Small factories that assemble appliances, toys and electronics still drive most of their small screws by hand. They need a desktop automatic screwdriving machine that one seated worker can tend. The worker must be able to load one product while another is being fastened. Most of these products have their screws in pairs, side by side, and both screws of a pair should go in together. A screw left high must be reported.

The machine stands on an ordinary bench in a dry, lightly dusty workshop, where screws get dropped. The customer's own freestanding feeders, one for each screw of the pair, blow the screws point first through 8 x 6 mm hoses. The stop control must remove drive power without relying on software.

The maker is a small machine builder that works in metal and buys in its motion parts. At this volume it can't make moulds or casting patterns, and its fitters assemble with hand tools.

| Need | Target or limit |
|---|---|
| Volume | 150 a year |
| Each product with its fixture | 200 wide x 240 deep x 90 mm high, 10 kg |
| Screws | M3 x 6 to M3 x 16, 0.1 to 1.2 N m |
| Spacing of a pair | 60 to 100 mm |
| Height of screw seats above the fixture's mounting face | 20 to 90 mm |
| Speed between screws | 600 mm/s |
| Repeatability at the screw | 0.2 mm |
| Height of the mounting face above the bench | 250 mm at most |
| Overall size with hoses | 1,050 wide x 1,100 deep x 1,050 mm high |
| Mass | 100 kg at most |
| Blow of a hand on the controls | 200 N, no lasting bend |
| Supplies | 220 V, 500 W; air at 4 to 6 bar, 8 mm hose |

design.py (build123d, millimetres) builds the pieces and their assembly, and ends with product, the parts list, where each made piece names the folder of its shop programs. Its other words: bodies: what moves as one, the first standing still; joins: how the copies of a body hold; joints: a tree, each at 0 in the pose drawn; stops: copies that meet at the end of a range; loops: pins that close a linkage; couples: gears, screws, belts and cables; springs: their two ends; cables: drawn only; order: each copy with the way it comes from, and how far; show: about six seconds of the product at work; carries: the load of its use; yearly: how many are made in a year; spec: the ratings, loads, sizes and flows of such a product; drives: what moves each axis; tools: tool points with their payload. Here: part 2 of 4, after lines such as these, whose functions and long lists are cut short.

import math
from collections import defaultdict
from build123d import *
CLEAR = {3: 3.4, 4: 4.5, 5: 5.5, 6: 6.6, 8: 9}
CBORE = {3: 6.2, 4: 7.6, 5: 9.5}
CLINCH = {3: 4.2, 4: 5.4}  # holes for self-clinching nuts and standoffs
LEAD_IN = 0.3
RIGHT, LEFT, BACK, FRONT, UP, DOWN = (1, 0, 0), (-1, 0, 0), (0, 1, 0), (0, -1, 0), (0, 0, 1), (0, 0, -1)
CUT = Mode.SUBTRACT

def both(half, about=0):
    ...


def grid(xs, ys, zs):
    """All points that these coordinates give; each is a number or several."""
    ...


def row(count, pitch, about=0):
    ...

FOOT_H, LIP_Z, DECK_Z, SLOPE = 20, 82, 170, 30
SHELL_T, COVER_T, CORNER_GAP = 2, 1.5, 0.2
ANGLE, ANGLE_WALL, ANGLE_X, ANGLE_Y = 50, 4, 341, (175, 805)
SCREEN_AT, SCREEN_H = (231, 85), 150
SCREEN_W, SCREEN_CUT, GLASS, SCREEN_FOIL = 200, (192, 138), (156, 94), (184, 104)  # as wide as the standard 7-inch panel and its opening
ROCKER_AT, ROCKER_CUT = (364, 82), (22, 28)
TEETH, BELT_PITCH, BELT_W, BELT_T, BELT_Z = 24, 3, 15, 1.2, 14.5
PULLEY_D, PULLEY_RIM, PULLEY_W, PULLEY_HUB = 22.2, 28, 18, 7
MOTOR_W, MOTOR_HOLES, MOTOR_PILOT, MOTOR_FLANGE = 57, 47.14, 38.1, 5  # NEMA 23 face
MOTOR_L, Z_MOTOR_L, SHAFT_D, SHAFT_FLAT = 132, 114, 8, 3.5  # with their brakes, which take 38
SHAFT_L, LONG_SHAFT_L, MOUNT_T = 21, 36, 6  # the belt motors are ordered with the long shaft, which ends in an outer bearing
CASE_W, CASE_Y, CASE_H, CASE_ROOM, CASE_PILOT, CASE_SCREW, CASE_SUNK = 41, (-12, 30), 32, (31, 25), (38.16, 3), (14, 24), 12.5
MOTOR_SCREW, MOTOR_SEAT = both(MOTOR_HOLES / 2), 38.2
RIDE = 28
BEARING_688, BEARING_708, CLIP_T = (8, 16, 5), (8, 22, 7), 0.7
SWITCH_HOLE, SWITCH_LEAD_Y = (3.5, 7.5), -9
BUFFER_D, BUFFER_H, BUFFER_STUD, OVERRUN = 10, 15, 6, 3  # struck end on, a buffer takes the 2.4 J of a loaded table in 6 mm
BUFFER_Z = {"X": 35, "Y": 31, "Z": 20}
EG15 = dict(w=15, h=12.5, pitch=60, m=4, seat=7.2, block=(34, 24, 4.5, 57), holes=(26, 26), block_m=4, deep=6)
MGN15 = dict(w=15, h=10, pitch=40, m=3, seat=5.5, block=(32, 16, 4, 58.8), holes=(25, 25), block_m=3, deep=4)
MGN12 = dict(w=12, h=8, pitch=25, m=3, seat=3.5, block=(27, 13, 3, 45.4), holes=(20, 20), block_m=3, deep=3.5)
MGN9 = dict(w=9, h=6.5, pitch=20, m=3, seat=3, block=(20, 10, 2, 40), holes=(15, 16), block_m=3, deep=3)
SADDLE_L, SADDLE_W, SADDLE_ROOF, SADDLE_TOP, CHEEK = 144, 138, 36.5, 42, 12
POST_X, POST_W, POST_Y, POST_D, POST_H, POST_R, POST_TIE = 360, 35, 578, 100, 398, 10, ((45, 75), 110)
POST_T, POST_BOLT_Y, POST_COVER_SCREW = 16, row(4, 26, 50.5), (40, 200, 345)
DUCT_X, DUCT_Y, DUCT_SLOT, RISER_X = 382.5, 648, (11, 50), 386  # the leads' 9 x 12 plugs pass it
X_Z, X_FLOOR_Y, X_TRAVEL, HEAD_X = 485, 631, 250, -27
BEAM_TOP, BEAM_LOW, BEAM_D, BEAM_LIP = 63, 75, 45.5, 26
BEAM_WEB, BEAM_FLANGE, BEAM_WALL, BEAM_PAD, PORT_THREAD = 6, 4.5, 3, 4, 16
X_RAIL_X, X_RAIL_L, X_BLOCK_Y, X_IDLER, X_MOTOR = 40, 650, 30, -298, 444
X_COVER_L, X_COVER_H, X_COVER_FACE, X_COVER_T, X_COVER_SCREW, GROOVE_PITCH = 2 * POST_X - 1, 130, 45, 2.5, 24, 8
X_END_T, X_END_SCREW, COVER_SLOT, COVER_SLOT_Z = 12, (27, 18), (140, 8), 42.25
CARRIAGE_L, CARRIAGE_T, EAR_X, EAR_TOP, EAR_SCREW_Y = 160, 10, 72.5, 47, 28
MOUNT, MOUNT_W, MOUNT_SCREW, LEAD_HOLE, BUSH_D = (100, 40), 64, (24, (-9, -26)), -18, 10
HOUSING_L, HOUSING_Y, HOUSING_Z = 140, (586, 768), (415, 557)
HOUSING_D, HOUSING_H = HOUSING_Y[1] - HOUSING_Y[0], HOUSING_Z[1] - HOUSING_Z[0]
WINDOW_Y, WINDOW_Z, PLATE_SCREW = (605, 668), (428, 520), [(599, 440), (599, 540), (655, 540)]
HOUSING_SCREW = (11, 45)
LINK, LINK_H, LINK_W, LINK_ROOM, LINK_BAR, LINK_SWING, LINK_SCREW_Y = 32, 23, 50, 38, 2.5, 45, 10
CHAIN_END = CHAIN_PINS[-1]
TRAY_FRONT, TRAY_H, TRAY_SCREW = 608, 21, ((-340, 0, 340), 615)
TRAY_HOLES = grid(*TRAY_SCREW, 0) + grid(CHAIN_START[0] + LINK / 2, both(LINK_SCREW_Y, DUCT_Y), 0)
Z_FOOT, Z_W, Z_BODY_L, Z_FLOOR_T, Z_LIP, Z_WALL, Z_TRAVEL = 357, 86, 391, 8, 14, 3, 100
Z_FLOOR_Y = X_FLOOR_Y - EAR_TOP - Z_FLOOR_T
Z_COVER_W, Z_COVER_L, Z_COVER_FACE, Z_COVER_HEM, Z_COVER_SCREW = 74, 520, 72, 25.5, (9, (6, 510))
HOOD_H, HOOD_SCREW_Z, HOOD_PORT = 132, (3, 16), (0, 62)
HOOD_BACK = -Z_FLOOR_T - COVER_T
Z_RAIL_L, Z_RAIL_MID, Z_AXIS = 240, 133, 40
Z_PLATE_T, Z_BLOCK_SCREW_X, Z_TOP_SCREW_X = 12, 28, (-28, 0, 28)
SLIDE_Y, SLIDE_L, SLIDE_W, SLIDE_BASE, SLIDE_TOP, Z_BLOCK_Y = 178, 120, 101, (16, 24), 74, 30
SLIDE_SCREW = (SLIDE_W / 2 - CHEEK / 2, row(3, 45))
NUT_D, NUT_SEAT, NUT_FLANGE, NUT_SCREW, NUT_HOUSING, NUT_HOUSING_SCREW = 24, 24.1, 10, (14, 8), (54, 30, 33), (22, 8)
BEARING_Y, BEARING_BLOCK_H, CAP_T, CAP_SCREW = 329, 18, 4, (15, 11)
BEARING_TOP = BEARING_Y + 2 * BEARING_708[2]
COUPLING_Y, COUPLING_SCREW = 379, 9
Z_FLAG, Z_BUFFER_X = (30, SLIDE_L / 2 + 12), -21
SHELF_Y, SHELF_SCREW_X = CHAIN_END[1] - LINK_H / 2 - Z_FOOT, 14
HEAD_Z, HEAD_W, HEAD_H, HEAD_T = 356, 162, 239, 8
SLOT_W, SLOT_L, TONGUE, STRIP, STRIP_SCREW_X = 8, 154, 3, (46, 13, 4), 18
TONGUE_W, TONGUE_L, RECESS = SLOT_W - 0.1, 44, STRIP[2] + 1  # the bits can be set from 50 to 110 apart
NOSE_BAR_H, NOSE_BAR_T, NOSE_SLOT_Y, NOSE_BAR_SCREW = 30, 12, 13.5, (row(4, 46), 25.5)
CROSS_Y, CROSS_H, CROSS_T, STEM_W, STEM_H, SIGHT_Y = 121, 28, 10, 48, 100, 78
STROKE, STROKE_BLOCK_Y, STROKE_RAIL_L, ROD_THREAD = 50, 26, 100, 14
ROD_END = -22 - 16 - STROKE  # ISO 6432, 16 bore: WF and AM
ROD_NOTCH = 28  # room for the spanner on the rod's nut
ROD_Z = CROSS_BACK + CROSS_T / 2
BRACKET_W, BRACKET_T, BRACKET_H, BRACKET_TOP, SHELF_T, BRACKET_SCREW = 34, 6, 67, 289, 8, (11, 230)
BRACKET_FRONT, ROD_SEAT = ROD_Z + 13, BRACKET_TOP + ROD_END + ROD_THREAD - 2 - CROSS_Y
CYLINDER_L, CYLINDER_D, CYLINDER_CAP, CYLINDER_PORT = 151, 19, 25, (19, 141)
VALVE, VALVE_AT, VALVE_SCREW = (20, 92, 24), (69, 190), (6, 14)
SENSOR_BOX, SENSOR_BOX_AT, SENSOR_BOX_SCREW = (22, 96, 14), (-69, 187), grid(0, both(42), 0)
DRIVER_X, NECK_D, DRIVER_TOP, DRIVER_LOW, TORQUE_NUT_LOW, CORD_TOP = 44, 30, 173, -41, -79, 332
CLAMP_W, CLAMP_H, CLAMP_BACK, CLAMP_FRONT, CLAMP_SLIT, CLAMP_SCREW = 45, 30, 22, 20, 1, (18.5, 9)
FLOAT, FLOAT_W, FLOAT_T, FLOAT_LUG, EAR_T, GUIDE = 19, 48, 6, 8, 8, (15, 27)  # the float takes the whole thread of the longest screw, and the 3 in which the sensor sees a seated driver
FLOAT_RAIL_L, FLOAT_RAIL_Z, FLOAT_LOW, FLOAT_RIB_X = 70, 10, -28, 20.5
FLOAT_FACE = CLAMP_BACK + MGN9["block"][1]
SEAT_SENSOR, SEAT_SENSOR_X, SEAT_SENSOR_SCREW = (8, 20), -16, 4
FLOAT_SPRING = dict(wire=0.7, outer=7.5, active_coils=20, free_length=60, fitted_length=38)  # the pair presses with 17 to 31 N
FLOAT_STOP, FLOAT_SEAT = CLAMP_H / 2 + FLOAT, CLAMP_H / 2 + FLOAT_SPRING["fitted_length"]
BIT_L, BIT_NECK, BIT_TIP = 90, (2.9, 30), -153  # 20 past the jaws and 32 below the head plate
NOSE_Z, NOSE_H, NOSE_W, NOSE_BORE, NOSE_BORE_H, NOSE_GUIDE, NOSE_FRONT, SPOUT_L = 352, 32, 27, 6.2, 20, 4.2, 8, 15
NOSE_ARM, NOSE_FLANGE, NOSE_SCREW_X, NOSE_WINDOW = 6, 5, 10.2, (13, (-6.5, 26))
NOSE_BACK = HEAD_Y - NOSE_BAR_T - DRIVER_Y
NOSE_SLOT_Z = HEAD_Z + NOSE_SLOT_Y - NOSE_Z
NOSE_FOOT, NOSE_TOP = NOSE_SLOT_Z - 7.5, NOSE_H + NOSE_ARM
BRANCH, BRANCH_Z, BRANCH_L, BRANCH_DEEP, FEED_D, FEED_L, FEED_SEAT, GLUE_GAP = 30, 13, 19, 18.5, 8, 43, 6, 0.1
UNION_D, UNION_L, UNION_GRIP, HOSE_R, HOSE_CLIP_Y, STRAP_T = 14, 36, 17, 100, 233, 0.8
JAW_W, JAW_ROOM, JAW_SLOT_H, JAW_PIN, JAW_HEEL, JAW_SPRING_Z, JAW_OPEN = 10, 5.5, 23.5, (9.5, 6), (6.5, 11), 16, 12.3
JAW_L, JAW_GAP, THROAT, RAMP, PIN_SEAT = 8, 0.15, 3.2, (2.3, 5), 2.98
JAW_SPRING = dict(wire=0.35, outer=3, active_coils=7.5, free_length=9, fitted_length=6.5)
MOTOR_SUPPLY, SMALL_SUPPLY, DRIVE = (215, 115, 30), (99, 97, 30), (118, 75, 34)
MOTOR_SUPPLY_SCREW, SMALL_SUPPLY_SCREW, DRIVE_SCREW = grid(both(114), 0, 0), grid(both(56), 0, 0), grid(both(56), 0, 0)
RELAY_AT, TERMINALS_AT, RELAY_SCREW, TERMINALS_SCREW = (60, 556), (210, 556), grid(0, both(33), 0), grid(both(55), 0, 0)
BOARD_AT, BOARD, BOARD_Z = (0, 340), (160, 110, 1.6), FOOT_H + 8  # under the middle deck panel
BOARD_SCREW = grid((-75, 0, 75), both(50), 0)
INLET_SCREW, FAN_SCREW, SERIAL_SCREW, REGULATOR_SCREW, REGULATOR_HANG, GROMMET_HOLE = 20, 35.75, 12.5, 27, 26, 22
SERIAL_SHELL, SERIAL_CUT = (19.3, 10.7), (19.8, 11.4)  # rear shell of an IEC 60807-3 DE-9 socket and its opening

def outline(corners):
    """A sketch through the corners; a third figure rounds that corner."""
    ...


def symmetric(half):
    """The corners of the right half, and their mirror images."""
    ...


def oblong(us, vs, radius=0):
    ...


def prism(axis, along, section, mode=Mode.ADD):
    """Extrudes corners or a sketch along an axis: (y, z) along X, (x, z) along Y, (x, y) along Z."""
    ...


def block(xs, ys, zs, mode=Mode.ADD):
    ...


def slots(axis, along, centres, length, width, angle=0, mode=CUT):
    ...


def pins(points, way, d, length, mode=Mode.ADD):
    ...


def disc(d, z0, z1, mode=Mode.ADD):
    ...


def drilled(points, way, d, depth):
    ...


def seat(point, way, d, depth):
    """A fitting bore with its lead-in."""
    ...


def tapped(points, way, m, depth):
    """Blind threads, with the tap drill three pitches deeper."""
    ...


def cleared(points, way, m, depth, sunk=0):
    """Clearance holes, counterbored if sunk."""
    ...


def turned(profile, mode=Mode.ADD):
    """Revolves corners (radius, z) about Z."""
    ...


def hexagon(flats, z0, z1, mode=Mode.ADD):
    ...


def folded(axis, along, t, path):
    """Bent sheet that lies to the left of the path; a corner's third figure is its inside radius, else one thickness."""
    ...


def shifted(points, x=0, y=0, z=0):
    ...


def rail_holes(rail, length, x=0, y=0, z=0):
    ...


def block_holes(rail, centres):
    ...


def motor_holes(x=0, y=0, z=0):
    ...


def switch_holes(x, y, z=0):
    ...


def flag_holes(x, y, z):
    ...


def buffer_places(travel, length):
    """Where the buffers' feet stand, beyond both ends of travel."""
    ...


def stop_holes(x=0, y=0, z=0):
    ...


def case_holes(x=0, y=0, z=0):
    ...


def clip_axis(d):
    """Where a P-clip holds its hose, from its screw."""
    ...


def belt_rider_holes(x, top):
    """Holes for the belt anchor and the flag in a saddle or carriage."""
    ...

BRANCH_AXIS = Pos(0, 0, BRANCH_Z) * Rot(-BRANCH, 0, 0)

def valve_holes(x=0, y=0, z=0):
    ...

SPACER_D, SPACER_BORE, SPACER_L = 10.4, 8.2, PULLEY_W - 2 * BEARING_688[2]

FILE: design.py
def make_x_end_block():
    top, low = X_COVER_FACE - X_COVER_T, BEAM_PAD + 4
    with BuildPart() as end:
        prism("Y", X_END_T, symmetric([(18, 30, 4.5), (18, low), (36, low), (36, top)]))
        drilled(grid(both(X_END_SCREW[0]), -X_END_T / 2, X_END_SCREW[1]), BACK, 4, X_END_T)
        tapped(grid(both(X_COVER_SCREW), 0, top), DOWN, 3, 7)
        drilled([(0, -X_END_T / 2, BUFFER_Z["X"])], BACK, 4, X_END_T)
    return end.part


def make_x_carriage():
    """Its ears reach round the edges of the X cover to the Z unit."""
    inner, outer = both(CHEEK / 2, EAR_X)
    top = RIDE + CARRIAGE_T
    with BuildPart() as carriage:
        prism("Y", CARRIAGE_L, symmetric([(outer, RIDE), (outer, EAR_TOP), (inner, EAR_TOP), (inner, top)]))
        cleared(block_holes(EG15, grid(both(X_RAIL_X), both(X_BLOCK_Y), top)), DOWN, 4, CARRIAGE_T, 4.8)
        tapped(grid(both(EAR_X), both(EAR_SCREW_Y), EAR_TOP), DOWN, 5, 11)
        belt_rider_holes(0, top)
    return carriage.part


def make_x_motor_mount():
    leg, foot = MOUNT
    motor = X_MOTOR - POST_X - POST_T
    with BuildPart() as mount:
        prism("X", MOUNT_W, [(0, MOUNT_T), (0, MOUNT_T - foot), (MOUNT_T, MOUNT_T - foot), (MOUNT_T, 0), (leg, 0), (leg, MOUNT_T)])
        drilled([(0, motor, 0)], UP, MOTOR_SEAT, MOUNT_T)
        drilled(motor_holes(0, motor) + case_holes(0, motor), UP, 4, MOUNT_T)
        cleared(grid(both(MOUNT_SCREW[0]), 0, MOUNT_SCREW[1]), BACK, 5, MOUNT_T)
        drilled([(0, 0, LEAD_HOLE)], BACK, BUSH_D, MOUNT_T)
    return mount.part


def housing_holes(inset=0):
    """Screw places on the back and on the underside of the motor housing."""
    x, spread = HOUSING_SCREW
    return grid(x, HOUSING_D - inset, both(spread, HOUSING_H / 2)), grid(x, both(spread, HOUSING_D / 2), inset)


def make_housing_plate():
    t, edge, flange = COVER_T, COVER_T + 0.3, 17
    with BuildPart() as plate:
        folded("Z", (3 * t + 1.5, HOUSING_H - edge), t, [(flange, HOUSING_D - t), (0, HOUSING_D - t), (0, edge)])
        folded("Y", (edge, HOUSING_D - 3 * t - 1.5), t, [(0, HOUSING_H - edge), (0, t), (flange, t)])
        prism("X", (0, t), oblong(tuple(y - HOUSING_Y[0] for y in WINDOW_Y), tuple(z - HOUSING_Z[0] for z in WINDOW_Z), 2), CUT)
        cleared([(0, y - HOUSING_Y[0], z - HOUSING_Z[0]) for y, z in PLATE_SCREW], RIGHT, 4, t)
        for points, way in zip(housing_holes(t), (FRONT, UP)):
            drilled(points, way, CLINCH[3], t)
    return plate.part


def make_motor_housing():
    """Front, end and top; the box is too deep to fold in one, so back and bottom are welded on."""
    t, relief = COVER_T, 2 * COVER_T + 0.8
    with BuildPart() as housing:
        folded("Z", (0, HOUSING_H - relief), t, [(0, 0), (HOUSING_L, 0), (HOUSING_L, HOUSING_D)])
        folded("Y", (relief, HOUSING_D), t, [(HOUSING_L, 0), (HOUSING_L, HOUSING_H), (0, HOUSING_H)])
        block((0, HOUSING_L - relief), (0, t), (0, HOUSING_H))
        block((0, HOUSING_L - relief), (t + CORNER_GAP, HOUSING_D), (HOUSING_H - t, HOUSING_H))
    return housing.part


def make_housing_back():
    t, end, top = COVER_T, HOUSING_L - COVER_T, HOUSING_H - COVER_T
    with BuildPart() as back:
        folded("X", (0, end), t, [(t, 0), (HOUSING_D, 0), (HOUSING_D, top)])
        prism("Y", (HOUSING_D - t, HOUSING_D), [(end - t, top), (end, top - t), (end, top)], CUT)
        prism("Z", (0, t), [(end - t, t), (end, t), (end, 2 * t)], CUT)
        for points, way in zip(housing_holes(), (FRONT, UP)):
            drilled(points, way, 3.8, t)
    return back.part


def make_chain_tray():
    rear = X_FLOOR_Y + BEAM_D
    with BuildPart() as tray:
        folded("X", 2 * POST_X - 4, COVER_T, [(0, 0), (rear - TRAY_FRONT, 0), (rear - TRAY_FRONT, TRAY_H)])
        drilled(shifted(TRAY_HOLES, y=-TRAY_FRONT), UP, 3.8, COVER_T)
    return tray.part


SHELF_HOLES = grid(CHAIN_END[0] + LINK / 2 - HEAD_X, -SHELL_T, both(LINK_SCREW_Y, Z_FLOOR_Y - HOOD_BACK - DUCT_Y))


def make_chain_bracket():
    """On the back of the Z unit, from the top of its shelf."""
    screws, reach, end = Z_BODY_L + Z_PLATE_T / 2 - SHELF_Y, DUCT_Y - Z_FLOOR_Y + HOOD_BACK, CHAIN_END[0] + LINK / 2 - HEAD_X
    with BuildPart() as bracket:
        folded("X", (-30, Z_W / 2), SHELL_T, [(0, -reach - 28), (0, 0), (screws - 8, 0)])
        prism("Y", (-SHELL_T, 0), oblong((0, end + 7), both(28, -reach), 2))
        cleared(grid(both(SHELF_SCREW_X), screws, 0), DOWN, 4, SHELL_T)
        drilled(SHELF_HOLES, BACK, CLINCH[3], SHELL_T)
    return bracket.part


# Z unit

def z_body_section():
    half = Z_W / 2
    return outline(symmetric([(half, -Z_FLOOR_T, 1), (half, Z_LIP, 1), (half - Z_WALL, Z_LIP, 1), (half - Z_WALL, 0)]))


def z_body_screws(z=0):
    return grid(both(EAR_SCREW_Y), both(EAR_X, X_Z - Z_FOOT), z)


def z_block_screws():
    return grid(both(Z_BLOCK_SCREW_X), (Z_PLATE_T / 2, BEARING_TOP - BEARING_BLOCK_H / 2), -Z_FLOOR_T)


Z_BUFFER = (Z_BUFFER_X, buffer_places((0, SLIDE_Y), SLIDE_L)[1], 0)


def make_z_body():
    with BuildPart() as body:
        prism("Y", (0, Z_BODY_L), z_body_section())
        cleared(z_body_screws(), DOWN, 5, Z_FLOOR_T)
        cleared(z_block_screws(), UP, 4, Z_FLOOR_T)
        drilled(rail_holes(MGN15, Z_RAIL_L, 0, Z_RAIL_MID) + switch_holes(Z_FLAG[0], SLIDE_Y + Z_FLAG[1]), DOWN, 3, Z_FLOOR_T)
        drilled([(Z_FLAG[0], SLIDE_Y + Z_FLAG[1] + SWITCH_LEAD_Y, 0)], DOWN, 6.6, Z_FLOOR_T)
        drilled(stop_holes(*Z_BUFFER), DOWN, 4, Z_FLOOR_T)
        tapped(grid(Z_TOP_SCREW_X, Z_BODY_L, -Z_FLOOR_T / 2), FRONT, 4, 10)
    return body.part


def z_block_outline(half, front, radius):
    """Lies between the extruded lips of the Z body, with room to be set in line with the nut."""
    foot = Z_W / 2 - Z_WALL - 0.4
    return symmetric([(foot, 0, 1), (foot, Z_LIP), (half, Z_LIP + foot - half, 6.5), (half, front, radius)])


def make_z_foot_block():
    front = Z_COVER_FACE - COVER_T
    with BuildPart() as foot:
        prism("Y", (0, Z_PLATE_T), z_block_outline(Z_COVER_W / 2 - COVER_T - 0.5, front, 2))
        seat((0, Z_PLATE_T, Z_AXIS), FRONT, BEARING_688[1], BEARING_688[2] + 1)
        drilled([(0, 0, Z_AXIS)], BACK, 14, Z_PLATE_T)
        tapped(grid(both(Z_BLOCK_SCREW_X), Z_PLATE_T / 2, 0), UP, 4, 10)
        tapped(grid(both(Z_COVER_SCREW[0]), Z_COVER_SCREW[1][0], front), DOWN, 3, 6)
    return foot.part


def make_z_bearing_block():
    """The bearings stand proud of it, so that the cap clamps their outer rings."""
    face = -0.3
    with BuildPart() as housing:
        prism("Y", (-BEARING_BLOCK_H, face), z_block_outline(21, Z_AXIS + 17, 3))
        seat((0, face, Z_AXIS), FRONT, BEARING_708[1], 2 * BEARING_708[2] + face)
        drilled([(0, 0, Z_AXIS)], FRONT, 18, BEARING_BLOCK_H)
        tapped(grid(both(Z_BLOCK_SCREW_X), -BEARING_BLOCK_H / 2, 0), UP, 4, 10)
        tapped(grid(both(CAP_SCREW[0]), face, both(CAP_SCREW[1], Z_AXIS)), FRONT, 3, 7.5)
    return housing.part


def make_bearing_cap():
    with BuildPart() as cap:
        prism("Z", (0, CAP_T), oblong(42, 34, 3))
        disc(18, 0, CAP_T, CUT)
        drilled(grid(both(CAP_SCREW[0]), both(CAP_SCREW[1]), 0), UP, 3.6, CAP_T)
    return cap.part


def make_z_motor_plate():
    wide, narrow = Z_W / 2 - COVER_T, Z_COVER_W / 2 - COVER_T - 0.5
    with BuildPart() as plate:
        prism("Y", (0, Z_PLATE_T), symmetric([(wide, -Z_FLOOR_T, 2), (wide, Z_COVER_HEM - 6), (narrow, Z_COVER_HEM - 1.5, 6.5), (narrow, Z_COVER_FACE - COVER_T - 0.5, 2)]))
        seat((0, Z_PLATE_T, Z_AXIS), FRONT, MOTOR_SEAT, Z_PLATE_T)
        drilled(shifted(grid(MOTOR_SCREW, 0, MOTOR_SCREW), z=Z_AXIS), BACK, 4, Z_PLATE_T)
        cleared(grid(Z_TOP_SCREW_X, 0, -Z_FLOOR_T / 2), BACK, 4, Z_PLATE_T)
        tapped(grid(both(SHELF_SCREW_X), Z_PLATE_T / 2, -Z_FLOOR_T), UP, 4, 10)
        for x, way in ((wide, LEFT), (-wide, RIGHT)):
            tapped(grid(x, Z_PLATE_T / 2, HOOD_SCREW_Z), way, 3, 6)
    return plate.part


def make_z_slide():
    """Its cheeks reach round the Z cover to the head plate."""
    half, (low, top) = SLIDE_W / 2, SLIDE_BASE
    with BuildPart() as slide:
        prism("Y", SLIDE_L, symmetric([(half, low), (half, SLIDE_TOP), (half - CHEEK, SLIDE_TOP), (half - CHEEK, top)]))
        cleared(block_holes(MGN15, grid(0, both(Z_BLOCK_Y), top)), DOWN, 3, top - low, 3.2)
        drilled(grid(both(NUT_HOUSING_SCREW[0]), both(NUT_HOUSING_SCREW[1]), low), UP, 4, top - low)
        drilled(flag_holes(*Z_FLAG, low), UP, 3, top - low)
        tapped(grid(both(SLIDE_SCREW[0]), SLIDE_SCREW[1], SLIDE_TOP), DOWN, 4, 10)
    return slide.part


def make_nut_housing():
    wide, high, deep = NUT_HOUSING
    with BuildPart() as housing:
        block(wide, high, (SLIDE_BASE[1], SLIDE_BASE[1] + deep))
        seat((0, high / 2, Z_AXIS), FRONT, NUT_SEAT, high)
        tapped(grid(both(NUT_SCREW[0]), high / 2, both(NUT_SCREW[1], Z_AXIS)), FRONT, 4, 8)
        cleared(grid(both(NUT_HOUSING_SCREW[0]), both(NUT_HOUSING_SCREW[1]), SLIDE_BASE[1]), UP, 4, deep)
    return housing.part


def make_z_cover():
    half = Z_COVER_W / 2
    with BuildPart() as cover:
        folded("Y", (0, Z_COVER_L), COVER_T, symmetric([(half, Z_COVER_HEM), (half, Z_COVER_FACE)]))
        drilled(grid(both(Z_COVER_SCREW[0]), Z_COVER_SCREW[1], Z_COVER_FACE), DOWN, 3.8, COVER_T)
    return cover.part


HOOD_HOLES = grid(both(Z_COVER_SCREW[0]), Z_COVER_SCREW[1][1] - Z_BODY_L, Z_COVER_FACE - 2 * COVER_T)


def make_z_hood():
    front, t = Z_COVER_FACE - COVER_T, COVER_T
    with BuildPart() as hood:
        folded("X", Z_W, t, [(0, HOOD_BACK), (HOOD_H, HOOD_BACK), (HOOD_H, front - 3 * t)])
        folded("X", Z_COVER_W - 6 * t, t, [(HOOD_H, 0), (HOOD_H, front), (HOOD_H - 19, front)])
        drilled(HOOD_HOLES, UP, CLINCH[3], t)
        cleared(grid(both(SHELF_SCREW_X), Z_PLATE_T / 2, HOOD_BACK), UP, 4, t)
        drilled([(*HOOD_PORT, HOOD_BACK)], UP, GROMMET_HOLE, t)
    return hood.part


def make_z_hood_side():
    front, top = Z_COVER_FACE - COVER_T, HOOD_H - COVER_T
    with BuildPart() as side:
        prism("X", COVER_T, [(0, -Z_FLOOR_T), (top, -Z_FLOOR_T, COVER_T), (top, front, COVER_T), (0, front, COVER_T)])
        cleared(grid(-COVER_T / 2, Z_PLATE_T / 2, HOOD_SCREW_Z), RIGHT, 3, COVER_T)
    return side.part


# Head

def head_screws(z):
    return shifted(grid(both(SLIDE_SCREW[0]), SLIDE_SCREW[1], z), y=Z_FOOT + SLIDE_Y - HEAD_Z)


def make_head_plate():
    with BuildPart() as plate:
        prism("Z", (-HEAD_T, 0), oblong(HEAD_W, (0, HEAD_H), 2))
        cleared(head_screws(0), DOWN, 4, HEAD_T, 4.2)
        cleared(grid(*NOSE_BAR_SCREW, -HEAD_T), UP, 4, HEAD_T, 4.2)
        drilled(grid(both(Z_COVER_SCREW[0]), NOSE_SLOT_Y, 0), DOWN, 6.6, HEAD_T)  # the way to the Z cover's lower screws
        valve = [(VALVE_AT[0] - x, VALVE_AT[1] + y, 0) for x, y, _ in valve_holes()]
        drilled(rail_holes(MGN12, STROKE_RAIL_L, 0, CROSS_Y + STROKE_RAIL_L / 2) + valve, DOWN, 3, HEAD_T)
        drilled(shifted(SENSOR_BOX_SCREW, *SENSOR_BOX_AT) + grid(both(DRIVER_X - clip_axis(FEED_D)[0]), HOSE_CLIP_Y, 0), DOWN, 3, HEAD_T)
        drilled(grid(both(BRACKET_SCREW[0]), BRACKET_SCREW[1], 0), DOWN, 4, HEAD_T)
    return plate.part


def make_cylinder_bracket():
    with BuildPart() as bracket:
        prism("X", BRACKET_W, [(-BRACKET_H, 0), (0, 0), (0, BRACKET_FRONT), (-SHELF_T, BRACKET_FRONT), (-SHELF_T, BRACKET_T), (-BRACKET_H, BRACKET_T)])
        seat((0, 0, ROD_Z), FRONT, 16.6, SHELF_T)  # ISO 6432 nose, M16 x 1.5, with room to be set in line with the rail
        cleared(grid(both(BRACKET_SCREW[0]), BRACKET_SCREW[1] - BRACKET_TOP, 0), UP, 4, BRACKET_T)
    return bracket.part


def spacing_slot(y, thick):
    """With the recess behind it in which the nut strips slide."""
    slots("Z", (0, thick), [(0, y)], SLOT_L, SLOT_W)
    prism("Z", (0, RECESS), oblong(SLOT_L + 3, both(STRIP[1] / 2 + 0.5, y), 3.5), CUT)


def make_crossbar():
    """The cylinder pushes its stem; the slot sets the drivers' spacing."""
    half, notch = HEAD_W / 2, ROD_NOTCH / 2
    with BuildPart() as bar:
        prism("Z", (0, CROSS_T), symmetric([(half, -CROSS_H / 2, 2), (half, CROSS_H / 2, 2), (STEM_W / 2, CROSS_H / 2, 5.5), (STEM_W / 2, STEM_H, 2), (notch, STEM_H, 1), (notch, ROD_SEAT, 5.5)]))
        spacing_slot(0, CROSS_T)
        cleared(block_holes(MGN12, [(0, STROKE_BLOCK_Y, CROSS_T)]), DOWN, 3, CROSS_T, 3)
        tapped([(0, ROD_SEAT, CROSS_T / 2)], FRONT, 6, ROD_THREAD)
        drilled([(0, SIGHT_Y, CROSS_T)], DOWN, CLEAR[3], CROSS_T / 2)  # shows how far the rod is screwed in
    return bar.part


def make_nose_bar():
    with BuildPart() as bar:
        prism("Z", (0, NOSE_BAR_T), oblong(HEAD_W, (0, NOSE_BAR_H), 2))
        spacing_slot(NOSE_SLOT_Y, NOSE_BAR_T)
        drilled(grid(*NOSE_BAR_SCREW, 0), UP, 4, NOSE_BAR_T)
    return bar.part


def make_nut_strip():
    with BuildPart() as strip:
        prism("Z", (-STRIP[2], 0), oblong(STRIP[0], STRIP[1], 2))
        drilled(grid(both(STRIP_SCREW_X), 0, 0), DOWN, 4, STRIP[2])
    return strip.part


def make_float_plate():
    """Carries one driver's rail; the lug takes the springs, and its two ribs end the float."""
    back, half = FLOAT_FACE + FLOAT_T, FLOAT_W / 2
    with BuildPart() as plate:
        block(FLOAT_W, (FLOAT_FACE, back), (FLOAT_LOW, FLOAT_SEAT + FLOAT_LUG))
        prism("Y", (CLAMP_BACK + 0.5, FLOAT_FACE), symmetric([(FLOAT_RIB_X, FLOAT_SEAT, 2.1), (FLOAT_RIB_X, FLOAT_STOP), (half, FLOAT_STOP), (half, FLOAT_SEAT + FLOAT_LUG)]))
        slots("Y", (back, back + TONGUE), [(0, 0)], TONGUE_L, TONGUE_W, mode=Mode.ADD)
        drilled([(0, FLOAT_FACE, z) for _, z, _ in rail_holes(MGN9, FLOAT_RAIL_L, 0, FLOAT_RAIL_Z)] + [(SEAT_SENSOR_X, FLOAT_FACE, FLOAT_LOW + SEAT_SENSOR_SCREW)], BACK, 3, FLOAT_T + TONGUE)
        cleared(grid(both(STRIP_SCREW_X), FLOAT_FACE, 0), BACK, 4, FLOAT_T + TONGUE, 4.2)
        drilled(grid(both(GUIDE[0]), GUIDE[1], FLOAT_SEAT), UP, 4, FLOAT_LUG)
    return plate.part


def key_holes():
    """Through cap and clamp, for the 3 mm key that sets the spacing."""
    drilled(grid(both(STRIP_SCREW_X), -CLAMP_FRONT, 0), BACK, 3.8, CLAMP_FRONT + CLAMP_BACK)


def clamp_screws(y):
    return grid(both(CLAMP_SCREW[0]), y, both(CLAMP_SCREW[1]))


def clamp_block_screws(y):
    return [(x, y, z) for x, z, _ in block_holes(MGN9, [(0, 0, 0)])]


CLAMP_SEAT = CLAMP_BACK - 3.5


def make_driver_clamp():
    with BuildPart() as clamp:
        block(CLAMP_W, (CLAMP_SLIT / 2, CLAMP_BACK), CLAMP_H)
        for side in (-1, 1):
            block((side * 11, side * CLAMP_W / 2), (CLAMP_BACK, FLOAT_FACE - 0.5), (CLAMP_H / 2 - EAR_T, CLAMP_H / 2))
        disc(NECK_D, -CLAMP_H / 2, CLAMP_H / 2, CUT)
        tapped(clamp_screws(CLAMP_SLIT / 2), BACK, 3, 7.5)
        key_holes()
        cleared(clamp_block_screws(0), BACK, 3, CLAMP_BACK, CLAMP_SEAT)
        cleared(grid(both(GUIDE[0]), GUIDE[1], CLAMP_H / 2), DOWN, 4, EAR_T)
    return clamp.part


def make_clamp_cap():
    with BuildPart() as cap:
        block(CLAMP_W, (-CLAMP_FRONT, -CLAMP_SLIT / 2), CLAMP_H)
        disc(NECK_D, -CLAMP_H / 2, CLAMP_H / 2, CUT)
        cleared(clamp_screws(-CLAMP_FRONT), BACK, 3, CLAMP_FRONT, 6.5)
        key_holes()
    return cap.part


def make_nose_holder():
    """The nose body hangs under its arm on two screws, whose play lets it centre itself on the bit."""
    half, flange = NOSE_W / 2 + 0.5, NOSE_BACK - NOSE_FLANGE
    with BuildPart() as holder:
        prism("Z", (NOSE_H, NOSE_TOP), symmetric([(half, -NOSE_FRONT - 2, 2), (half, flange, 4.5), (CLAMP_W / 2, flange), (CLAMP_W / 2, NOSE_BACK)]))
        block(CLAMP_W, (flange, NOSE_BACK), (NOSE_FOOT, NOSE_H))
        slots("Y", (NOSE_BACK, NOSE_BACK + TONGUE), [(0, NOSE_SLOT_Z)], TONGUE_L, TONGUE_W, mode=Mode.ADD)
        prism("Z", (NOSE_H, NOSE_TOP), oblong(*NOSE_WINDOW, 4.5), CUT)
        drilled(grid(both(NOSE_SCREW_X), 0, NOSE_H), UP, 3.8, NOSE_ARM)
        cleared(grid(both(STRIP_SCREW_X), flange, NOSE_SLOT_Z), BACK, 4, NOSE_FLANGE + TONGUE)
    return holder.part


def make_nose_body(stock=0):
    """The screw is blown down the branch, comes upright in the bore and stands in the jaws; the bit's shank runs in the guide above."""
    mouth, half = Plane(BRANCH_AXIS * Pos(0, 0, BRANCH_L)), NOSE_W / 2
    with BuildPart() as body:
        prism("X", NOSE_W, [(-NOSE_FRONT, 0), (NOSE_FRONT, 0), (NOSE_FRONT, BRANCH_Z, 6), (SPOUT_L, JAW_SLOT_H), (SPOUT_L, NOSE_H), (-NOSE_FRONT, NOSE_H)])
        with Locations(mouth):
            Box(NOSE_W, 20, 10, align=(Align.CENTER, Align.CENTER, Align.MIN), mode=CUT)
        for side, way in ((-1, RIGHT), (1, LEFT)):
            prism("X", (side * JAW_ROOM, side * half), oblong(JAW_W + 0.2, (-3, JAW_SLOT_H), 2.6), CUT)
            drilled([(side * JAW_ROOM, 0, JAW_SPRING_Z)], way, 3.3, 1)
            drilled([(side * JAW_PIN[0], -NOSE_FRONT, JAW_PIN[1])], BACK, PIN_SEAT, 2 * NOSE_FRONT)  # right through, so that a worn jaw's pin can be driven out
        seat((0, 0, NOSE_H), DOWN, NOSE_GUIDE - stock, NOSE_H)
        disc(NOSE_BORE, 0, NOSE_BORE_H, CUT)
        drilled([mouth.origin], -mouth.z_dir, NOSE_BORE, BRANCH_DEEP)
        drilled([mouth.origin], -mouth.z_dir, FEED_D + GLUE_GAP, FEED_SEAT)
        drilled(grid(both(NOSE_SCREW_X), 0, JAW_SLOT_H), UP, 3, NOSE_H - JAW_SLOT_H)
    return body.part


def make_feed_tube():
    """Bonded into the nose body; a push-in union joins it to the feed hose."""
    with BuildPart() as tube:
        disc(FEED_D, 0, FEED_L)
        disc(NOSE_BORE, 0, FEED_L, CUT)
    return tube.part


def jaw_vee():
    """The groove's section in the throat: a right angle, rounded to the screw's shank."""
    apex = THROAT / math.sqrt(2)
    return outline([(apex - JAW_W, -JAW_W), (apex, 0, THROAT / 2), (apex - JAW_W, JAW_W)])


def make_nose_jaw(wide=JAW_W):
    """The screw's head lies on the flanks of the sloping vee and spreads the pair. Each jaw closes with its top against the nose body, clear of the other."""
    heel, top = JAW_HEEL
    with BuildPart() as jaw:
        prism("Y", wide, [(JAW_GAP, 0), (JAW_GAP, -JAW_L), (3.5, -JAW_L), (12.5, 1), (12.5, 20), (10, 20), (10, top, 1.6), (heel, top), (heel, -0.8, 1.6), (3.5, 0)])
        throat = Pos(0, 0, -RAMP[1]) * jaw_vee()
        extrude(throat, JAW_L, dir=DOWN, mode=CUT)
        extrude(throat, math.hypot(*RAMP) + 0.2, dir=Vector(RAMP[0], 0, RAMP[1]).normalized(), mode=CUT)
        drilled([(JAW_PIN[0], -wide / 2, JAW_PIN[1])], BACK, 3.1, wide)
        drilled([(10, 0, JAW_SPRING_Z)], RIGHT, 3.3, 1)
    return jaw.part


def make_spring(wire, outer, fitted_length, **_):
    with BuildPart() as spring:
        turned(oblong((outer / 2 - wire, outer / 2), (0, fitted_length)))
    return spring.part


def make_float_spring():
    return make_spring(**FLOAT_SPRING)


def make_jaw_spring():
    return make_spring(**JAW_SPRING)


def make_controller_board():
    with BuildPart() as board:
        block(BOARD[0], BOARD[1], (0, BOARD[2]))
        drilled(BOARD_SCREW, UP, 3.2, BOARD[2])
    return board.part


# Standard parts

def make_cap_screw(m, length):
    head, key = {3: (5.5, 2.5), 4: (7, 3), 5: (8.5, 4), 6: (10, 5), 8: (13, 6)}[m]
    with BuildPart() as screw:
        turned([(0, -length), (m / 2, -length), (m / 2, 0), (head / 2, 0), (head / 2, m), (0, m)])
        hexagon(key, m / 2, m, CUT)
    return screw.part


def make_button_screw(m, length):
    head, high, key = {3: (5.7, 1.65, 2), 4: (7.6, 2.2, 2.5)}[m]
    with BuildPart() as screw:
        turned([(0, -length), (m / 2, -length), (m / 2, 0), (head / 2, 0), (head / 2, 0.3), (m / 2, high), (0, high)])
        hexagon(key, 0.6, high, CUT)
    return screw.part


def make_hex_bolt(m, length, flats, high):
    with BuildPart() as bolt:
        hexagon(flats, 0, high)
        disc(m, -length, 0)
    return bolt.part


def make_clinch_nut(m, outer, high):
    with BuildPart() as nut:
        turned([(m / 2, -0.9), (CLINCH[m] / 2, -0.9), (CLINCH[m] / 2, 0), (outer / 2, 0), (outer / 2, high), (m / 2, high)])
    return nut.part


def make_pin(d, z0, z1):
    with BuildPart() as pin:
        disc(d, z0, z1)
    return pin.part


def make_ring(bore, outer, high):
    with BuildPart() as ring:
        turned(oblong((bore / 2, outer / 2), (0, high)))
    return ring.part


def make_inner_ring(bore, outer, wide):
    return make_ring(bore, bore + 0.32 * (outer - bore), wide)


def make_outer_ring(bore, outer, wide):
    """With the balls and seals, which stand back from the faces."""
    seal, rim = (bore + 0.32 * (outer - bore)) / 2 + 0.05, outer / 2 - 0.16 * (outer - bore)
    with BuildPart() as ring:
        turned([(seal, 0.3), (rim, 0.3), (rim, 0), (outer / 2, 0), (outer / 2, wide), (rim, wide), (rim, wide - 0.3), (seal, wide - 0.3)])
    return ring.part


def make_nut(d, flats, high):
    with BuildPart() as nut:
        hexagon(flats, 0, high)
        disc(d, 0, high, CUT)
    return nut.part


def make_e_clip():
    with BuildPart() as clip:
        turned(oblong((3, 6), (0, CLIP_T)))
        block((0, 6), 5.2, (0, CLIP_T), CUT)
    return clip.part


def make_foot():
    with BuildPart() as foot:
        turned([(0, 0), (18, 0, 2), (21, FOOT_H), (4, FOOT_H), (4, FOOT_H + 14), (0, FOOT_H + 14)])
    return foot.part


def make_buffer():
    with BuildPart() as buffer:
        turned([(0, -BUFFER_STUD), (2, -BUFFER_STUD), (2, 0), (BUFFER_D / 2, 0), (BUFFER_D / 2, BUFFER_H, 1), (0, BUFFER_H)])
    return buffer.part


def make_grommet():
    hole = GROMMET_HOLE / 2
    with BuildPart() as grommet:
        turned([(hole - 2, -1.5), (hole + 0.6, -1.5), (hole + 0.6, 0), (hole, 0), (hole, COVER_T), (hole + 2, COVER_T), (hole + 2, COVER_T + 1.5), (hole - 2, COVER_T + 1.5)])
    return grommet.part


def make_duct_grommet():
    """Lines the slot through skirt and angle."""
    wide, long, low = *DUCT_SLOT, -SHELL_T - ANGLE_WALL
    with BuildPart() as grommet:
        for zs, more, mode in (((low, 0), 0, Mode.ADD), ((0, 1), 1.2, Mode.ADD), ((low - 1, low), 1.2, Mode.ADD), ((low - 1, 1), -1.6, CUT)):
            slots("Z", zs, [(0, 0)], long + more, wide + more, 90, mode)
    return grommet.part


def make_cable_bush():
    hole = BUSH_D / 2
    with BuildPart() as bush:
        turned([(hole - 1, -1.5), (hole, -1.5), (hole + 0.4, 0), (hole, 0), (hole, MOUNT_T), (hole + 1, MOUNT_T), (hole + 1, MOUNT_T + 1), (hole - 1, MOUNT_T + 1)])
    return bush.part


# Guides and drives

def rail_section(rail, play=0):
    half, top, waist = rail["w"] / 2 + play, rail["h"] + play, rail["w"] / 10
    return symmetric([(half, 0), (half, 0.5 * rail["h"]), (half - waist, 0.65 * rail["h"]), (half, 0.8 * rail["h"]), (half, top)])


def make_rail(rail, length):
    with BuildPart() as bar:
        prism("Y", length, rail_section(rail))
        drilled(rail_holes(rail, length), UP, CLEAR[rail["m"]], rail["h"])
        drilled(rail_holes(rail, length, z=rail["seat"]), UP, CBORE[rail["m"]] - 0.2, rail["h"])
    return bar.part

def make_guide_block(rail):
    wide, top, low, length = rail["block"]
    with BuildPart() as carriage:
        block(wide, 0.72 * length, (low, top))
        block(wide - 1, length, (low, top - 0.5))  # end caps and wipers
        prism("Y", length, rail_section(rail, 0.03), CUT)
        drilled(block_holes(rail, [(0, 0, top)]), DOWN, rail["block_m"], rail["deep"])
    return carriage.part


MOTOR_SOCKET = (4, MOTOR_W / 2 + 4, 50)  # power and encoder, side by side


def make_motor(length):
    """Stator, bearings and rear encoder, with a spring brake between them."""
    half, notch = MOTOR_W / 2, 19
    quarter = [(half, -notch, 1), (half, notch, 1), (notch, notch, 3), (notch, half, 1)]
    body = symmetric([(notch, -half, 1), (notch, -notch, 3), *quarter])
    with BuildPart() as motor:
        prism("Z", (-MOTOR_FLANGE, 0), oblong(MOTOR_W, MOTOR_W, 4))
        prism("Z", (18 - length, -MOTOR_FLANGE), body)
        disc(52, -length, 18 - length)
        turned([(0, 0), (MOTOR_PILOT / 2, 0), (MOTOR_PILOT / 2, 1.3), (MOTOR_PILOT / 2 - LEAD_IN, 1.6), (0, 1.6)])
        block(18, (half, MOTOR_SOCKET[1]), both(6, -MOTOR_SOCKET[2]))
        drilled(motor_holes(), DOWN, 5, MOTOR_FLANGE)
        disc(SHAFT_D + 0.1, 8 - length, 2, CUT)
        disc(36, -50, -10, CUT)
    return motor.part


def make_rotor(length, shaft):
    with BuildPart() as rotor:
        disc(SHAFT_D, 9 - length, shaft)
        disc(35.6, -49.9, -10.1)
        block((SHAFT_FLAT, SHAFT_D), SHAFT_D, (5, min(shaft, MOUNT_T + CASE_ROOM[1] - 1)), CUT)
    return rotor.part


PULLEY_SCREW_Z = -(PULLEY_W + PULLEY_HUB) / 2


def make_pulley():
    half = PULLEY_W / 2
    with BuildPart() as pulley:
        with BuildSketch():
            Circle(PULLEY_D / 2)
            with PolarLocations(PULLEY_D / 2 - 0.3, TEETH, 180 / TEETH):
                Circle(0.9, mode=CUT)
        extrude(amount=half - 1, both=True)
        disc(PULLEY_RIM, half - 1, half)
        disc(PULLEY_RIM, -half, 1 - half)
        disc(18, -half - PULLEY_HUB, -half)
        disc(SHAFT_D, -half - PULLEY_HUB, half, CUT)
        drilled([(0, 0, PULLEY_SCREW_Z)], RIGHT, 4, 9)
    return pulley.part


def make_belt(centres):
    """The back of the belt; its teeth lie in the grooves of pulley and clamp"""
    with BuildPart() as belt:
        with BuildSketch():
            with Locations((0, centres / 2)):
                SlotCenterToCenter(centres, PULLEY_D + 2 * BELT_T, rotation=90)
                SlotCenterToCenter(centres, PULLEY_D, rotation=90, mode=CUT)
        extrude(amount=BELT_W / 2, both=True)
    return belt.part


def make_optical_switch():
    with BuildPart() as switch:
        block(13.6, (-12, 11), (0, 3))
        block(13.6, 7, (3, 15.5))
        block(5, 7, (5, 15.5), CUT)
        cleared(switch_holes(0, 0), UP, 3, 3)
    return switch.part


SCREW_TOP, LOCK_THREAD = COUPLING_Y - 1, (BEARING_TOP + SPACER_L - 2, BEARING_TOP + SPACER_L + 10)


def make_ball_screw():
    with BuildPart() as screw:
        turned([(0, 4), (3.7, 4), (4, 4.3), (4, Z_PLATE_T), (6, Z_PLATE_T), (6, BEARING_Y), (4, BEARING_Y), (4, LOCK_THREAD[1]), (3, LOCK_THREAD[1]), (3, SCREW_TOP), (0, SCREW_TOP)])
        block((2.5, 4), 8, (LOCK_THREAD[1] + 2, SCREW_TOP), CUT)
    return screw.part


def make_ball_nut():
    with BuildPart() as nut:
        disc(42, 0, NUT_FLANGE)
        block(42, 30, (0, NUT_FLANGE), Mode.INTERSECT)
        disc(NUT_D, -30, 0)
        disc(12.1, -30, NUT_FLANGE, CUT)
        cleared(grid(both(NUT_SCREW[0]), both(NUT_SCREW[1]), 0), UP, 4, NUT_FLANGE)
    return nut.part


def make_coupling():
    with BuildPart() as coupling:
        turned([(3, -15), (10, -15), (10, -3), (9, -3), (9, 3), (10, 3), (10, 15), (SHAFT_D / 2, 15), (SHAFT_D / 2, 0), (3, 0)])
        drilled(grid(0, 0, both(COUPLING_SCREW)), RIGHT, 4, 10)
    return coupling.part


def make_chain_link(end=False):
    """Outer cheeks with eyes at 0, inner cheeks with pins one pitch on; an end link has a floor to screw down."""
    inner, outer, half = LINK_ROOM / 2, LINK_W / 2, LINK_H / 2
    step = (inner + outer) / 2
    with BuildPart() as link:
        prism("Y", (step + 0.1, outer), oblong((0, LINK - half - 0.5), LINK_H))
        pins([(0, step + 0.1, 0)], BACK, LINK_H, outer - step - 0.1)
        prism("Y", (inner, step - 0.1), oblong((half + 0.5, LINK), LINK_H))
        pins([(LINK, inner, 0)], BACK, LINK_H, step - inner - 0.1)
        block((half + 0.5, LINK - half - 0.5), (inner, outer), LINK_H)
        pins([(LINK, inner, 0)], BACK, 6.8, outer - inner)
        drilled([(0, 0, 0)], BACK, 7, outer)
        if end:
            block((half + 0.5, LINK - half - 0.5), (0, inner), (-half, LINK_BAR - half))
            cleared([(LINK / 2, LINK_SCREW_Y, -half)], UP, 3, LINK_BAR)
        else:
            for z in (-half, half - LINK_BAR):
                block((half + 0.5, LINK - 3), (0, inner), (z, z + LINK_BAR))
        mirror(about=Plane.XZ)
    return link.part


# Air

PISTON_Z, PISTON_H, CYLINDER_NOSE = 32, 30, 18
THROTTLE_Y, THROTTLE_OUT, REED_Z = -20, 15, (PISTON_Z + PISTON_H / 2, PISTON_Z + PISTON_H / 2 + STROKE)


def make_cylinder():
    """From the shoulder of its nose; the flow regulators face forward."""
    cap, tube, top = CYLINDER_CAP / 2, CYLINDER_D / 2, CYLINDER_L
    with BuildPart() as cylinder:
        turned([(0, -CYLINDER_NOSE), (8, -CYLINDER_NOSE), (8, 0), (cap, 0), (cap, 25), (tube, 28), (tube, top - 27), (cap, top - 24), (cap, top, 1.5), (6, top), (6, top + 12, 1), (0, top + 12)])
        pins(grid(0, 0, CYLINDER_PORT), FRONT, 10, 27)
        pins(grid(0, -27, CYLINDER_PORT), FRONT, 4, 4)
        pins(grid(0, -31, CYLINDER_PORT), FRONT, 9, 4)
        disc(6.1, -CYLINDER_NOSE, PISTON_Z, CUT)
        disc(16, PISTON_Z, PISTON_Z + PISTON_H + STROKE, CUT)
    return cylinder.part


def make_piston_rod():
    with BuildPart() as rod:
        disc(6, ROD_END, PISTON_Z)
        disc(15.9, PISTON_Z, PISTON_Z + PISTON_H)
    return rod.part


def make_throttle_elbow():
    with BuildPart() as elbow:
        pins([(0, 5, 0)], FRONT, 13, 10)
        disc(9, 0, THROTTLE_OUT)
        drilled([(0, 5, 0)], FRONT, 10, 10)
    return elbow.part


def make_reed_switch():
    with BuildPart() as switch:
        disc(CYLINDER_D + 1, -3, 3)
        block(6, (0, CYLINDER_D / 2 + 5), 22)
        disc(CYLINDER_D, -11, 11, CUT)
    return switch.part


VALVE_PORTS = {"P": (-4.5, VALVE[1] / 2 + 14, 12), "A": (5.5, VALVE[1] / 2 + 2, 7), "B": (5.5, VALVE[1] / 2 + 2, 17), "coil": (0, -34, VALVE[2] - 2)}


def make_valve():
    wide, long, high = VALVE
    with BuildPart() as valve:
        block(wide, (-20, long / 2), (0, high))
        block(wide - 3, (-long / 2, -20), (2, high - 2))
        for port, d in (("P", 10), ("A", 8), ("B", 8)):
            pins([VALVE_PORTS[port]], FRONT, d, 15)
        cleared(valve_holes(), UP, 3, high)
    return valve.part


AIR_OUTLET = (-32, 0, 24)


def make_regulator():
    """On its bracket; knob above, bowl below, gauge to the rear."""
    with BuildPart() as regulator:
        block(2 * REGULATOR_SCREW + 10, (-12, REGULATOR_HANG + 6), (0, 2))
        block(40, 36, (2, 44))
        pins([(0, 18, 24)], BACK, 28, 26)
        pins([(0, -18, 24)], FRONT, 32, 62)
        pins([(0, 0, 44)], UP, 36, 14)
        pins([(0, 0, 24)], RIGHT, 14, 34)  # inlet for an 8 mm hose
        pins([AIR_OUTLET], RIGHT, 9, 14)
        cleared(grid(both(REGULATOR_SCREW), REGULATOR_HANG, 0), UP, 3, 2)
    return regulator.part


def make_hose_union():
    half, stop, grip = UNION_L / 2, UNION_L / 2 - UNION_GRIP, (FEED_D - 0.08) / 2
    end = [(UNION_D / 2, half - 3), (5.5, half - 3), (5.5, half), (grip, half), (grip, stop), (NOSE_BORE / 2, stop)]
    with BuildPart() as union:
        turned(end + [(r, -z) for r, z in reversed(end)])
    return union.part


def make_hose_clip(d):
    x, _, z = clip_axis(d)
    with BuildPart() as clip:
        block((-4, x), 10, (0, 2 * STRAP_T))
        pins([(x, -5, z)], BACK, d + 2 * STRAP_T, 10)
        drilled([(x, -5, z)], BACK, d, 10)
        cleared([(0, 0, 0)], UP, 3, 2 * STRAP_T)
    return clip.part


# Electric screwdriver

DRIVER_SKIN = [(NECK_D / 2 - 1, DRIVER_LOW), (NECK_D / 2, DRIVER_LOW + 3, 3), (NECK_D / 2, 20, 60), (16.5, 45, 100), (19.5, 78, 100), (19.5, 120, 8), (16, 127), (16, 141), (18.5, 146, 4), (18.5, 158, 8), (8, 166, 2), (7, DRIVER_TOP)]
DRIVER_SEAMS, DRIVER_CAP_Z, REVERSE_Z = ((16, 128), (16, 140)), 152, 105
CHUCK_LOW, BIT_SEAT = TORQUE_NUT_LOW - 7, BIT_TIP + BIT_L


def make_driver_case():
    """Holds the motor, the planetary gearing and the cam clutch."""
    with BuildPart() as case:
        turned([(0, DRIVER_LOW), *DRIVER_SKIN, (0, DRIVER_TOP)])
        for radius, z in DRIVER_SEAMS:
            turned(oblong(both(0.5, radius), both(0.4, z)), CUT)
        with Locations((0, 0, DRIVER_CAP_Z)):
            with PolarLocations(20.5, 10):
                Cylinder(3, 24, mode=CUT)  # grip of the end cap
        disc(10.1, DRIVER_LOW, -30, CUT)
        disc(22, -30, 100, CUT)
    return case.part


def make_driver_spindle():
    with BuildPart() as spindle:
        turned([(2, CHUCK_LOW), (6, CHUCK_LOW), (6, TORQUE_NUT_LOW - 0.5), (5, TORQUE_NUT_LOW - 0.5), (5, -29.9), (10.8, -29.9), (10.8, 99.9), (0, 99.9), (0, BIT_SEAT), (2, BIT_SEAT)])
        block((1, 3), 5, (BIT_SEAT - 5, BIT_SEAT))  # drives the bit by its flat
    return spindle.part


def make_driver_lever():
    with BuildPart() as lever:
        prism("Y", (-22, -10), symmetric([(5.5, 45, 2), (5.5, 73, 6), (8.5, 81, 6), (5, 89, 6), (5, 124, 2)]))
        turned([(0, DRIVER_LOW), *DRIVER_SKIN, (0, DRIVER_TOP)], CUT)
    return lever.part


def make_driver_switch():
    """The slide for forward and reverse."""
    with BuildPart() as switch:
        prism("X", (15, 22), oblong(7, both(7, REVERSE_Z), 2))
        turned([(0, DRIVER_LOW), *DRIVER_SKIN, (0, DRIVER_TOP)], CUT)
    return switch.part


def make_torque_nut():
    with BuildPart() as nut:
        turned([(5.05, TORQUE_NUT_LOW), (11.5, TORQUE_NUT_LOW, 2), (12, DRIVER_LOW - 16), (13.5, DRIVER_LOW - 12), (13.5, DRIVER_LOW), (5.05, DRIVER_LOW)])
        with Locations((0, 0, DRIVER_LOW - 9)):
            with PolarLocations(14.2, 12):
                Cylinder(1.5, 14, mode=CUT)
    return nut.part


def make_cord_sleeve():
    with BuildPart() as sleeve:
        turned([(0, DRIVER_TOP), (5.5, DRIVER_TOP), (5.5, CORD_TOP - 60, 50), (3.5, CORD_TOP - 12), (0, CORD_TOP - 12)])
    return sleeve.part


def make_cord_collar():
    with BuildPart() as collar:
        turned([(0, CORD_TOP - 12), (7.5, CORD_TOP - 12, 3), (7.5, CORD_TOP, 3), (0, CORD_TOP)])
    return collar.part


def make_bit():
    with BuildPart() as bit:
        turned([(0, 0), (0.4, 0), (BIT_NECK[0] / 2, 2.5), (BIT_NECK[0] / 2, BIT_NECK[1]), (2, BIT_NECK[1] + 2), (2, BIT_L), (0, BIT_L)])
        block((1, 3), 5, (BIT_L - 5, BIT_L), CUT)
        with PolarLocations(1.85, 4, 45):
            Box(2, 2, 8, rotation=(0, 0, 45), mode=CUT)  # flutes of the cross point
    return bit.part


# Controls and electrics

BUTTON_DEPTH, SCREEN_DEPTH, ROCKER_DEPTH = 30, 28, 24
SCREEN_CLAMP_X, CLIP_SCREW_Y, CLIP_Z = 60, 4, (-13, -9)


def make_button(d, head):
    """A threaded body behind the panel, and the head's outline in front of it."""
    with BuildPart() as button:
        turned([(0, -BUTTON_DEPTH), (d / 2 - 1, -BUTTON_DEPTH), (d / 2 - 1, -14), (d / 2, -14), (d / 2, 0), *head, (0, head[-1][1])])
    return button.part


BUZZER_HEAD = [(7.5, 0), (7.5, 2), (6, 2), (6, 9, 3)]
RESTART_HEAD = [(9.5, 0), (9.5, 7, 1), (7.5, 7), (7.5, 10, 1.5)]
METAL_HEAD = [(11, 0), (11, 0.8), (9.5, 2), (7.5, 2), (7.5, 1.2), (7, 1.2), (7, 2.4, 0.5)]
MUSHROOM_HEAD = [(10, 0), (10, 7), (7, 7), (7, 13), (15.5, 13, 1), (15.5, 24, 4), (6, 26)]
SOCKET_HEAD = [(9.5, 0), (9.5, 1.5), (8, 1.5), (8, 7)]


def make_touchscreen():
    with BuildPart() as screen:
        prism("Z", (0, 6), oblong(SCREEN_W, SCREEN_H, 5))
        chamfer(screen.edges().group_by(Axis.Z)[-1], 1.5)
        block(SCREEN_CUT[0] - 1, SCREEN_CUT[1] - 1, (-SCREEN_DEPTH, 0))
        block(GLASS[0], both(GLASS[1] / 2, 4), (4, 6), CUT)
        block(SCREEN_FOIL[0], both(SCREEN_FOIL[1] / 2, 8), (5.6, 6), CUT)
        for x, y, _ in grid(both(SCREEN_CLAMP_X), both(SCREEN_CUT[1] / 2 - 0.5), 0):
            block(both(5, x), both(3, y), CLIP_Z, CUT)
    return screen.part


def make_screen_glass():
    with BuildPart() as glass:
        block(GLASS[0], both(GLASS[1] / 2, 4), (4, 5))
    return glass.part


def make_screen_clamp():
    """Hooks into the case; its screw bears on the back of the console."""
    with BuildPart() as clamp:
        block(10, (-3, 8), CLIP_Z)
        drilled([(0, CLIP_SCREW_Y, CLIP_Z[0])], UP, 4, 4)
    return clamp.part


def make_rocker_switch():
    wide, long = ROCKER_CUT[0] - 0.2, ROCKER_CUT[1] / 2 - 0.1
    with BuildPart() as switch:
        prism("Z", (0, 2.5), oblong(25, 32, 1.5))
        block(wide, 2 * long, (-ROCKER_DEPTH, 0))
        prism("X", 8, symmetric([(long, -10), (long + 0.6, -SHELL_T)]))  # snap barbs
        for side in (-1, 1):
            block(10, (side * (long - 2.5), side * (long - 1)), (-14, -1), CUT)
    return switch.part


def make_rocker_key():
    with BuildPart() as key:
        prism("X", 16, [(-11, 2.5), (11, 2.5), (11, 8), (0, 5), (-11, 4)])
    return key.part


def make_supply(size, screws):
    """A perforated case on its mounting brackets, with the terminal strip on a step along its rear edge."""
    with BuildPart() as supply:
        block(size[0], size[1], (0, size[2]))
        block(size[0] - 8, (size[1] / 2 - 14, size[1] / 2), (STRIP_Z, size[2]), CUT)
        for x in row(int(size[0] // 12) - 1, 12):
            block(both(2, x), both(size[1] / 2 - 20, -8), (size[2] - 1, size[2]), CUT)
        block(size[0] + 23, 30, (0, 3))
        cleared(screws, UP, 3, 3)
    return supply.part


STRIP_Z, RELAY_Z, TERMINALS_Z = 18, 40, 16


def make_stepper_drive():
    long, wide, high = DRIVE
    with BuildPart() as drive:
        block(long + 2, wide, (0, 3))
        block(long - 14, wide, (3, high))
        block(long - 22, (wide / 2, wide / 2 + 12), (6, STRIP_Z))  # plug-in terminals
        cleared(DRIVE_SCREW, UP, 3, 3)
    return drive.part


def make_stop_relay():
    with BuildPart() as relay:
        block(45, 76, (0, 3))
        block(45, 58, (3, RELAY_Z))
        block(45, 28, (RELAY_Z, 57))
        cleared(RELAY_SCREW, UP, 3, 3)
    return relay.part


def make_seat_sensor():
    """It sees the driver's clamp only within 3 of the lower end of the float: a clutch that trips sooner means a screw left high."""
    side, long = SEAT_SENSOR
    with BuildPart() as sensor:
        block(side, (-SEAT_SENSOR_SCREW, long - SEAT_SENSOR_SCREW), (0, side))
        cleared([(0, 0, side)], DOWN, 3, side, 3)
    return sensor.part


SENSOR_PORTS = dict(zip(("Z home", "valve", "seat 2", "reed 2", "reed 1", "seat 1"), grid(0, row(6, 13), SENSOR_BOX[2] + 4)))


def make_sensor_box():
    wide, long, high = SENSOR_BOX
    with BuildPart() as box:
        prism("Z", (0, high), oblong(wide, long, 3))
        pins(list(SENSOR_PORTS.values()), DOWN, 9, 4)
        pins([(0, -long / 2, high / 2)], FRONT, 12, 10)
        cleared(SENSOR_BOX_SCREW, UP, 3, high)
    return box.part


def make_terminal_block():
    with BuildPart() as terminals:
        block(120, 30, (0, 3))
        block(100, 30, (3, TERMINALS_Z))
        for x in row(7, 16):
            block(both(0.8, x), 30, (TERMINALS_Z, TERMINALS_Z + 6))
        cleared(TERMINALS_SCREW, UP, 3, 3)
    return terminals.part


def make_mains_inlet():
    with BuildPart() as inlet:
        prism("Z", (0, 3), oblong(50, 36, 6))
        prism("Z", (-45, 0), oblong(27.4, 31.4, 2))
        prism("Z", (-14, 3), symmetric([(12, -4), (12, 8), (8, 12)]), CUT)
        pins([(-7, 2, -14), (7, 2, -14), (0, 6, -14)], UP, 3, 12)
        cleared(grid(both(INLET_SCREW), 0, 0), UP, 3, 3)
    return inlet.part


def make_serial_socket():
    with BuildPart() as socket:
        prism("Z", (0, 1), oblong(31, 12.5, 1))
        prism("Z", (-4, 0), oblong(*SERIAL_SHELL, 2.5))
        prism("Z", (-10, 6), symmetric([(7, -4, 2), (8.5, 4, 2)]))
        drilled(grid(both(SERIAL_SCREW), 0, 0), UP, 3.2, 1)
    return socket.part


def make_fan():
    with BuildPart() as fan:
        prism("Z", (0, 25), oblong(80, 80, 4))
        disc(76, 0, 25, CUT)
        disc(32, 2, 23)
        with Locations((0, 0, 12.5)):
            with PolarLocations(27, 7):
                Box(24, 18, 1.2, rotation=(40, 0, 0))
        block(80, 80, (0, 25), Mode.INTERSECT)
        cleared(grid(both(FAN_SCREW), both(FAN_SCREW), 0), UP, 4, 25)
    return fan.part


def make_cord_grip():
    """Stuck on the post, round the harness where it comes up from the base."""
    reach = POST_X + POST_T - DUCT_X
    with BuildPart() as grip:
        block((-1.5, 0), DUCT_SLOT[1], 20)
        block((reach - 4.5, 0), 41, 8)
        block(both(3, reach), 37.2, 8, CUT)
    return grip.part


LUG_BARREL = (12, 0, 6)


def make_earth_lug():
    with BuildPart() as lug:
        disc(9, 0, 1)
        block((0, 16), 5, (0, 1))
        block((9, 16), 5, (1, 5))
        disc(4.3, 0, 1, CUT)
    return lug.part


# Putting it together: every copy gets its place, its body and its step

PLACES, BODIES, JOINS, JOINTS, COUPLES, STOPS, SPRINGS, DRIVES = defaultdict(list), defaultdict(list), [], [], [], [], [], []
BENCHES, PADS = [[]], {}
WORLD = Location()


def copies(piece, places, body="frame"):
    places = places if isinstance(places, list) else [places]
    names = [f"{piece}-{len(PLACES[piece]) + k + 1}" for k in range(len(places))]
    PLACES[piece] += places
    BODIES[body] += names
    return names


def point(frame, local=(0, 0, 0)):
    return [round(v, 3) for v in (frame * Pos(*local)).position]


def toward(frame, local):
    return [round(v, 6) for v in (frame * Pos(*local)).position - frame.position]


def put(names, frame, way, travel):
    BENCHES[-1].append({"put": names, "from": toward(frame, way), "travel": travel})
    return names


def fit(piece, place, way=UP, travel=40, body="frame"):
    """One copy, which comes from that way in its own coordinates."""
    return put(copies(piece, place, body), place, way, travel)[0]
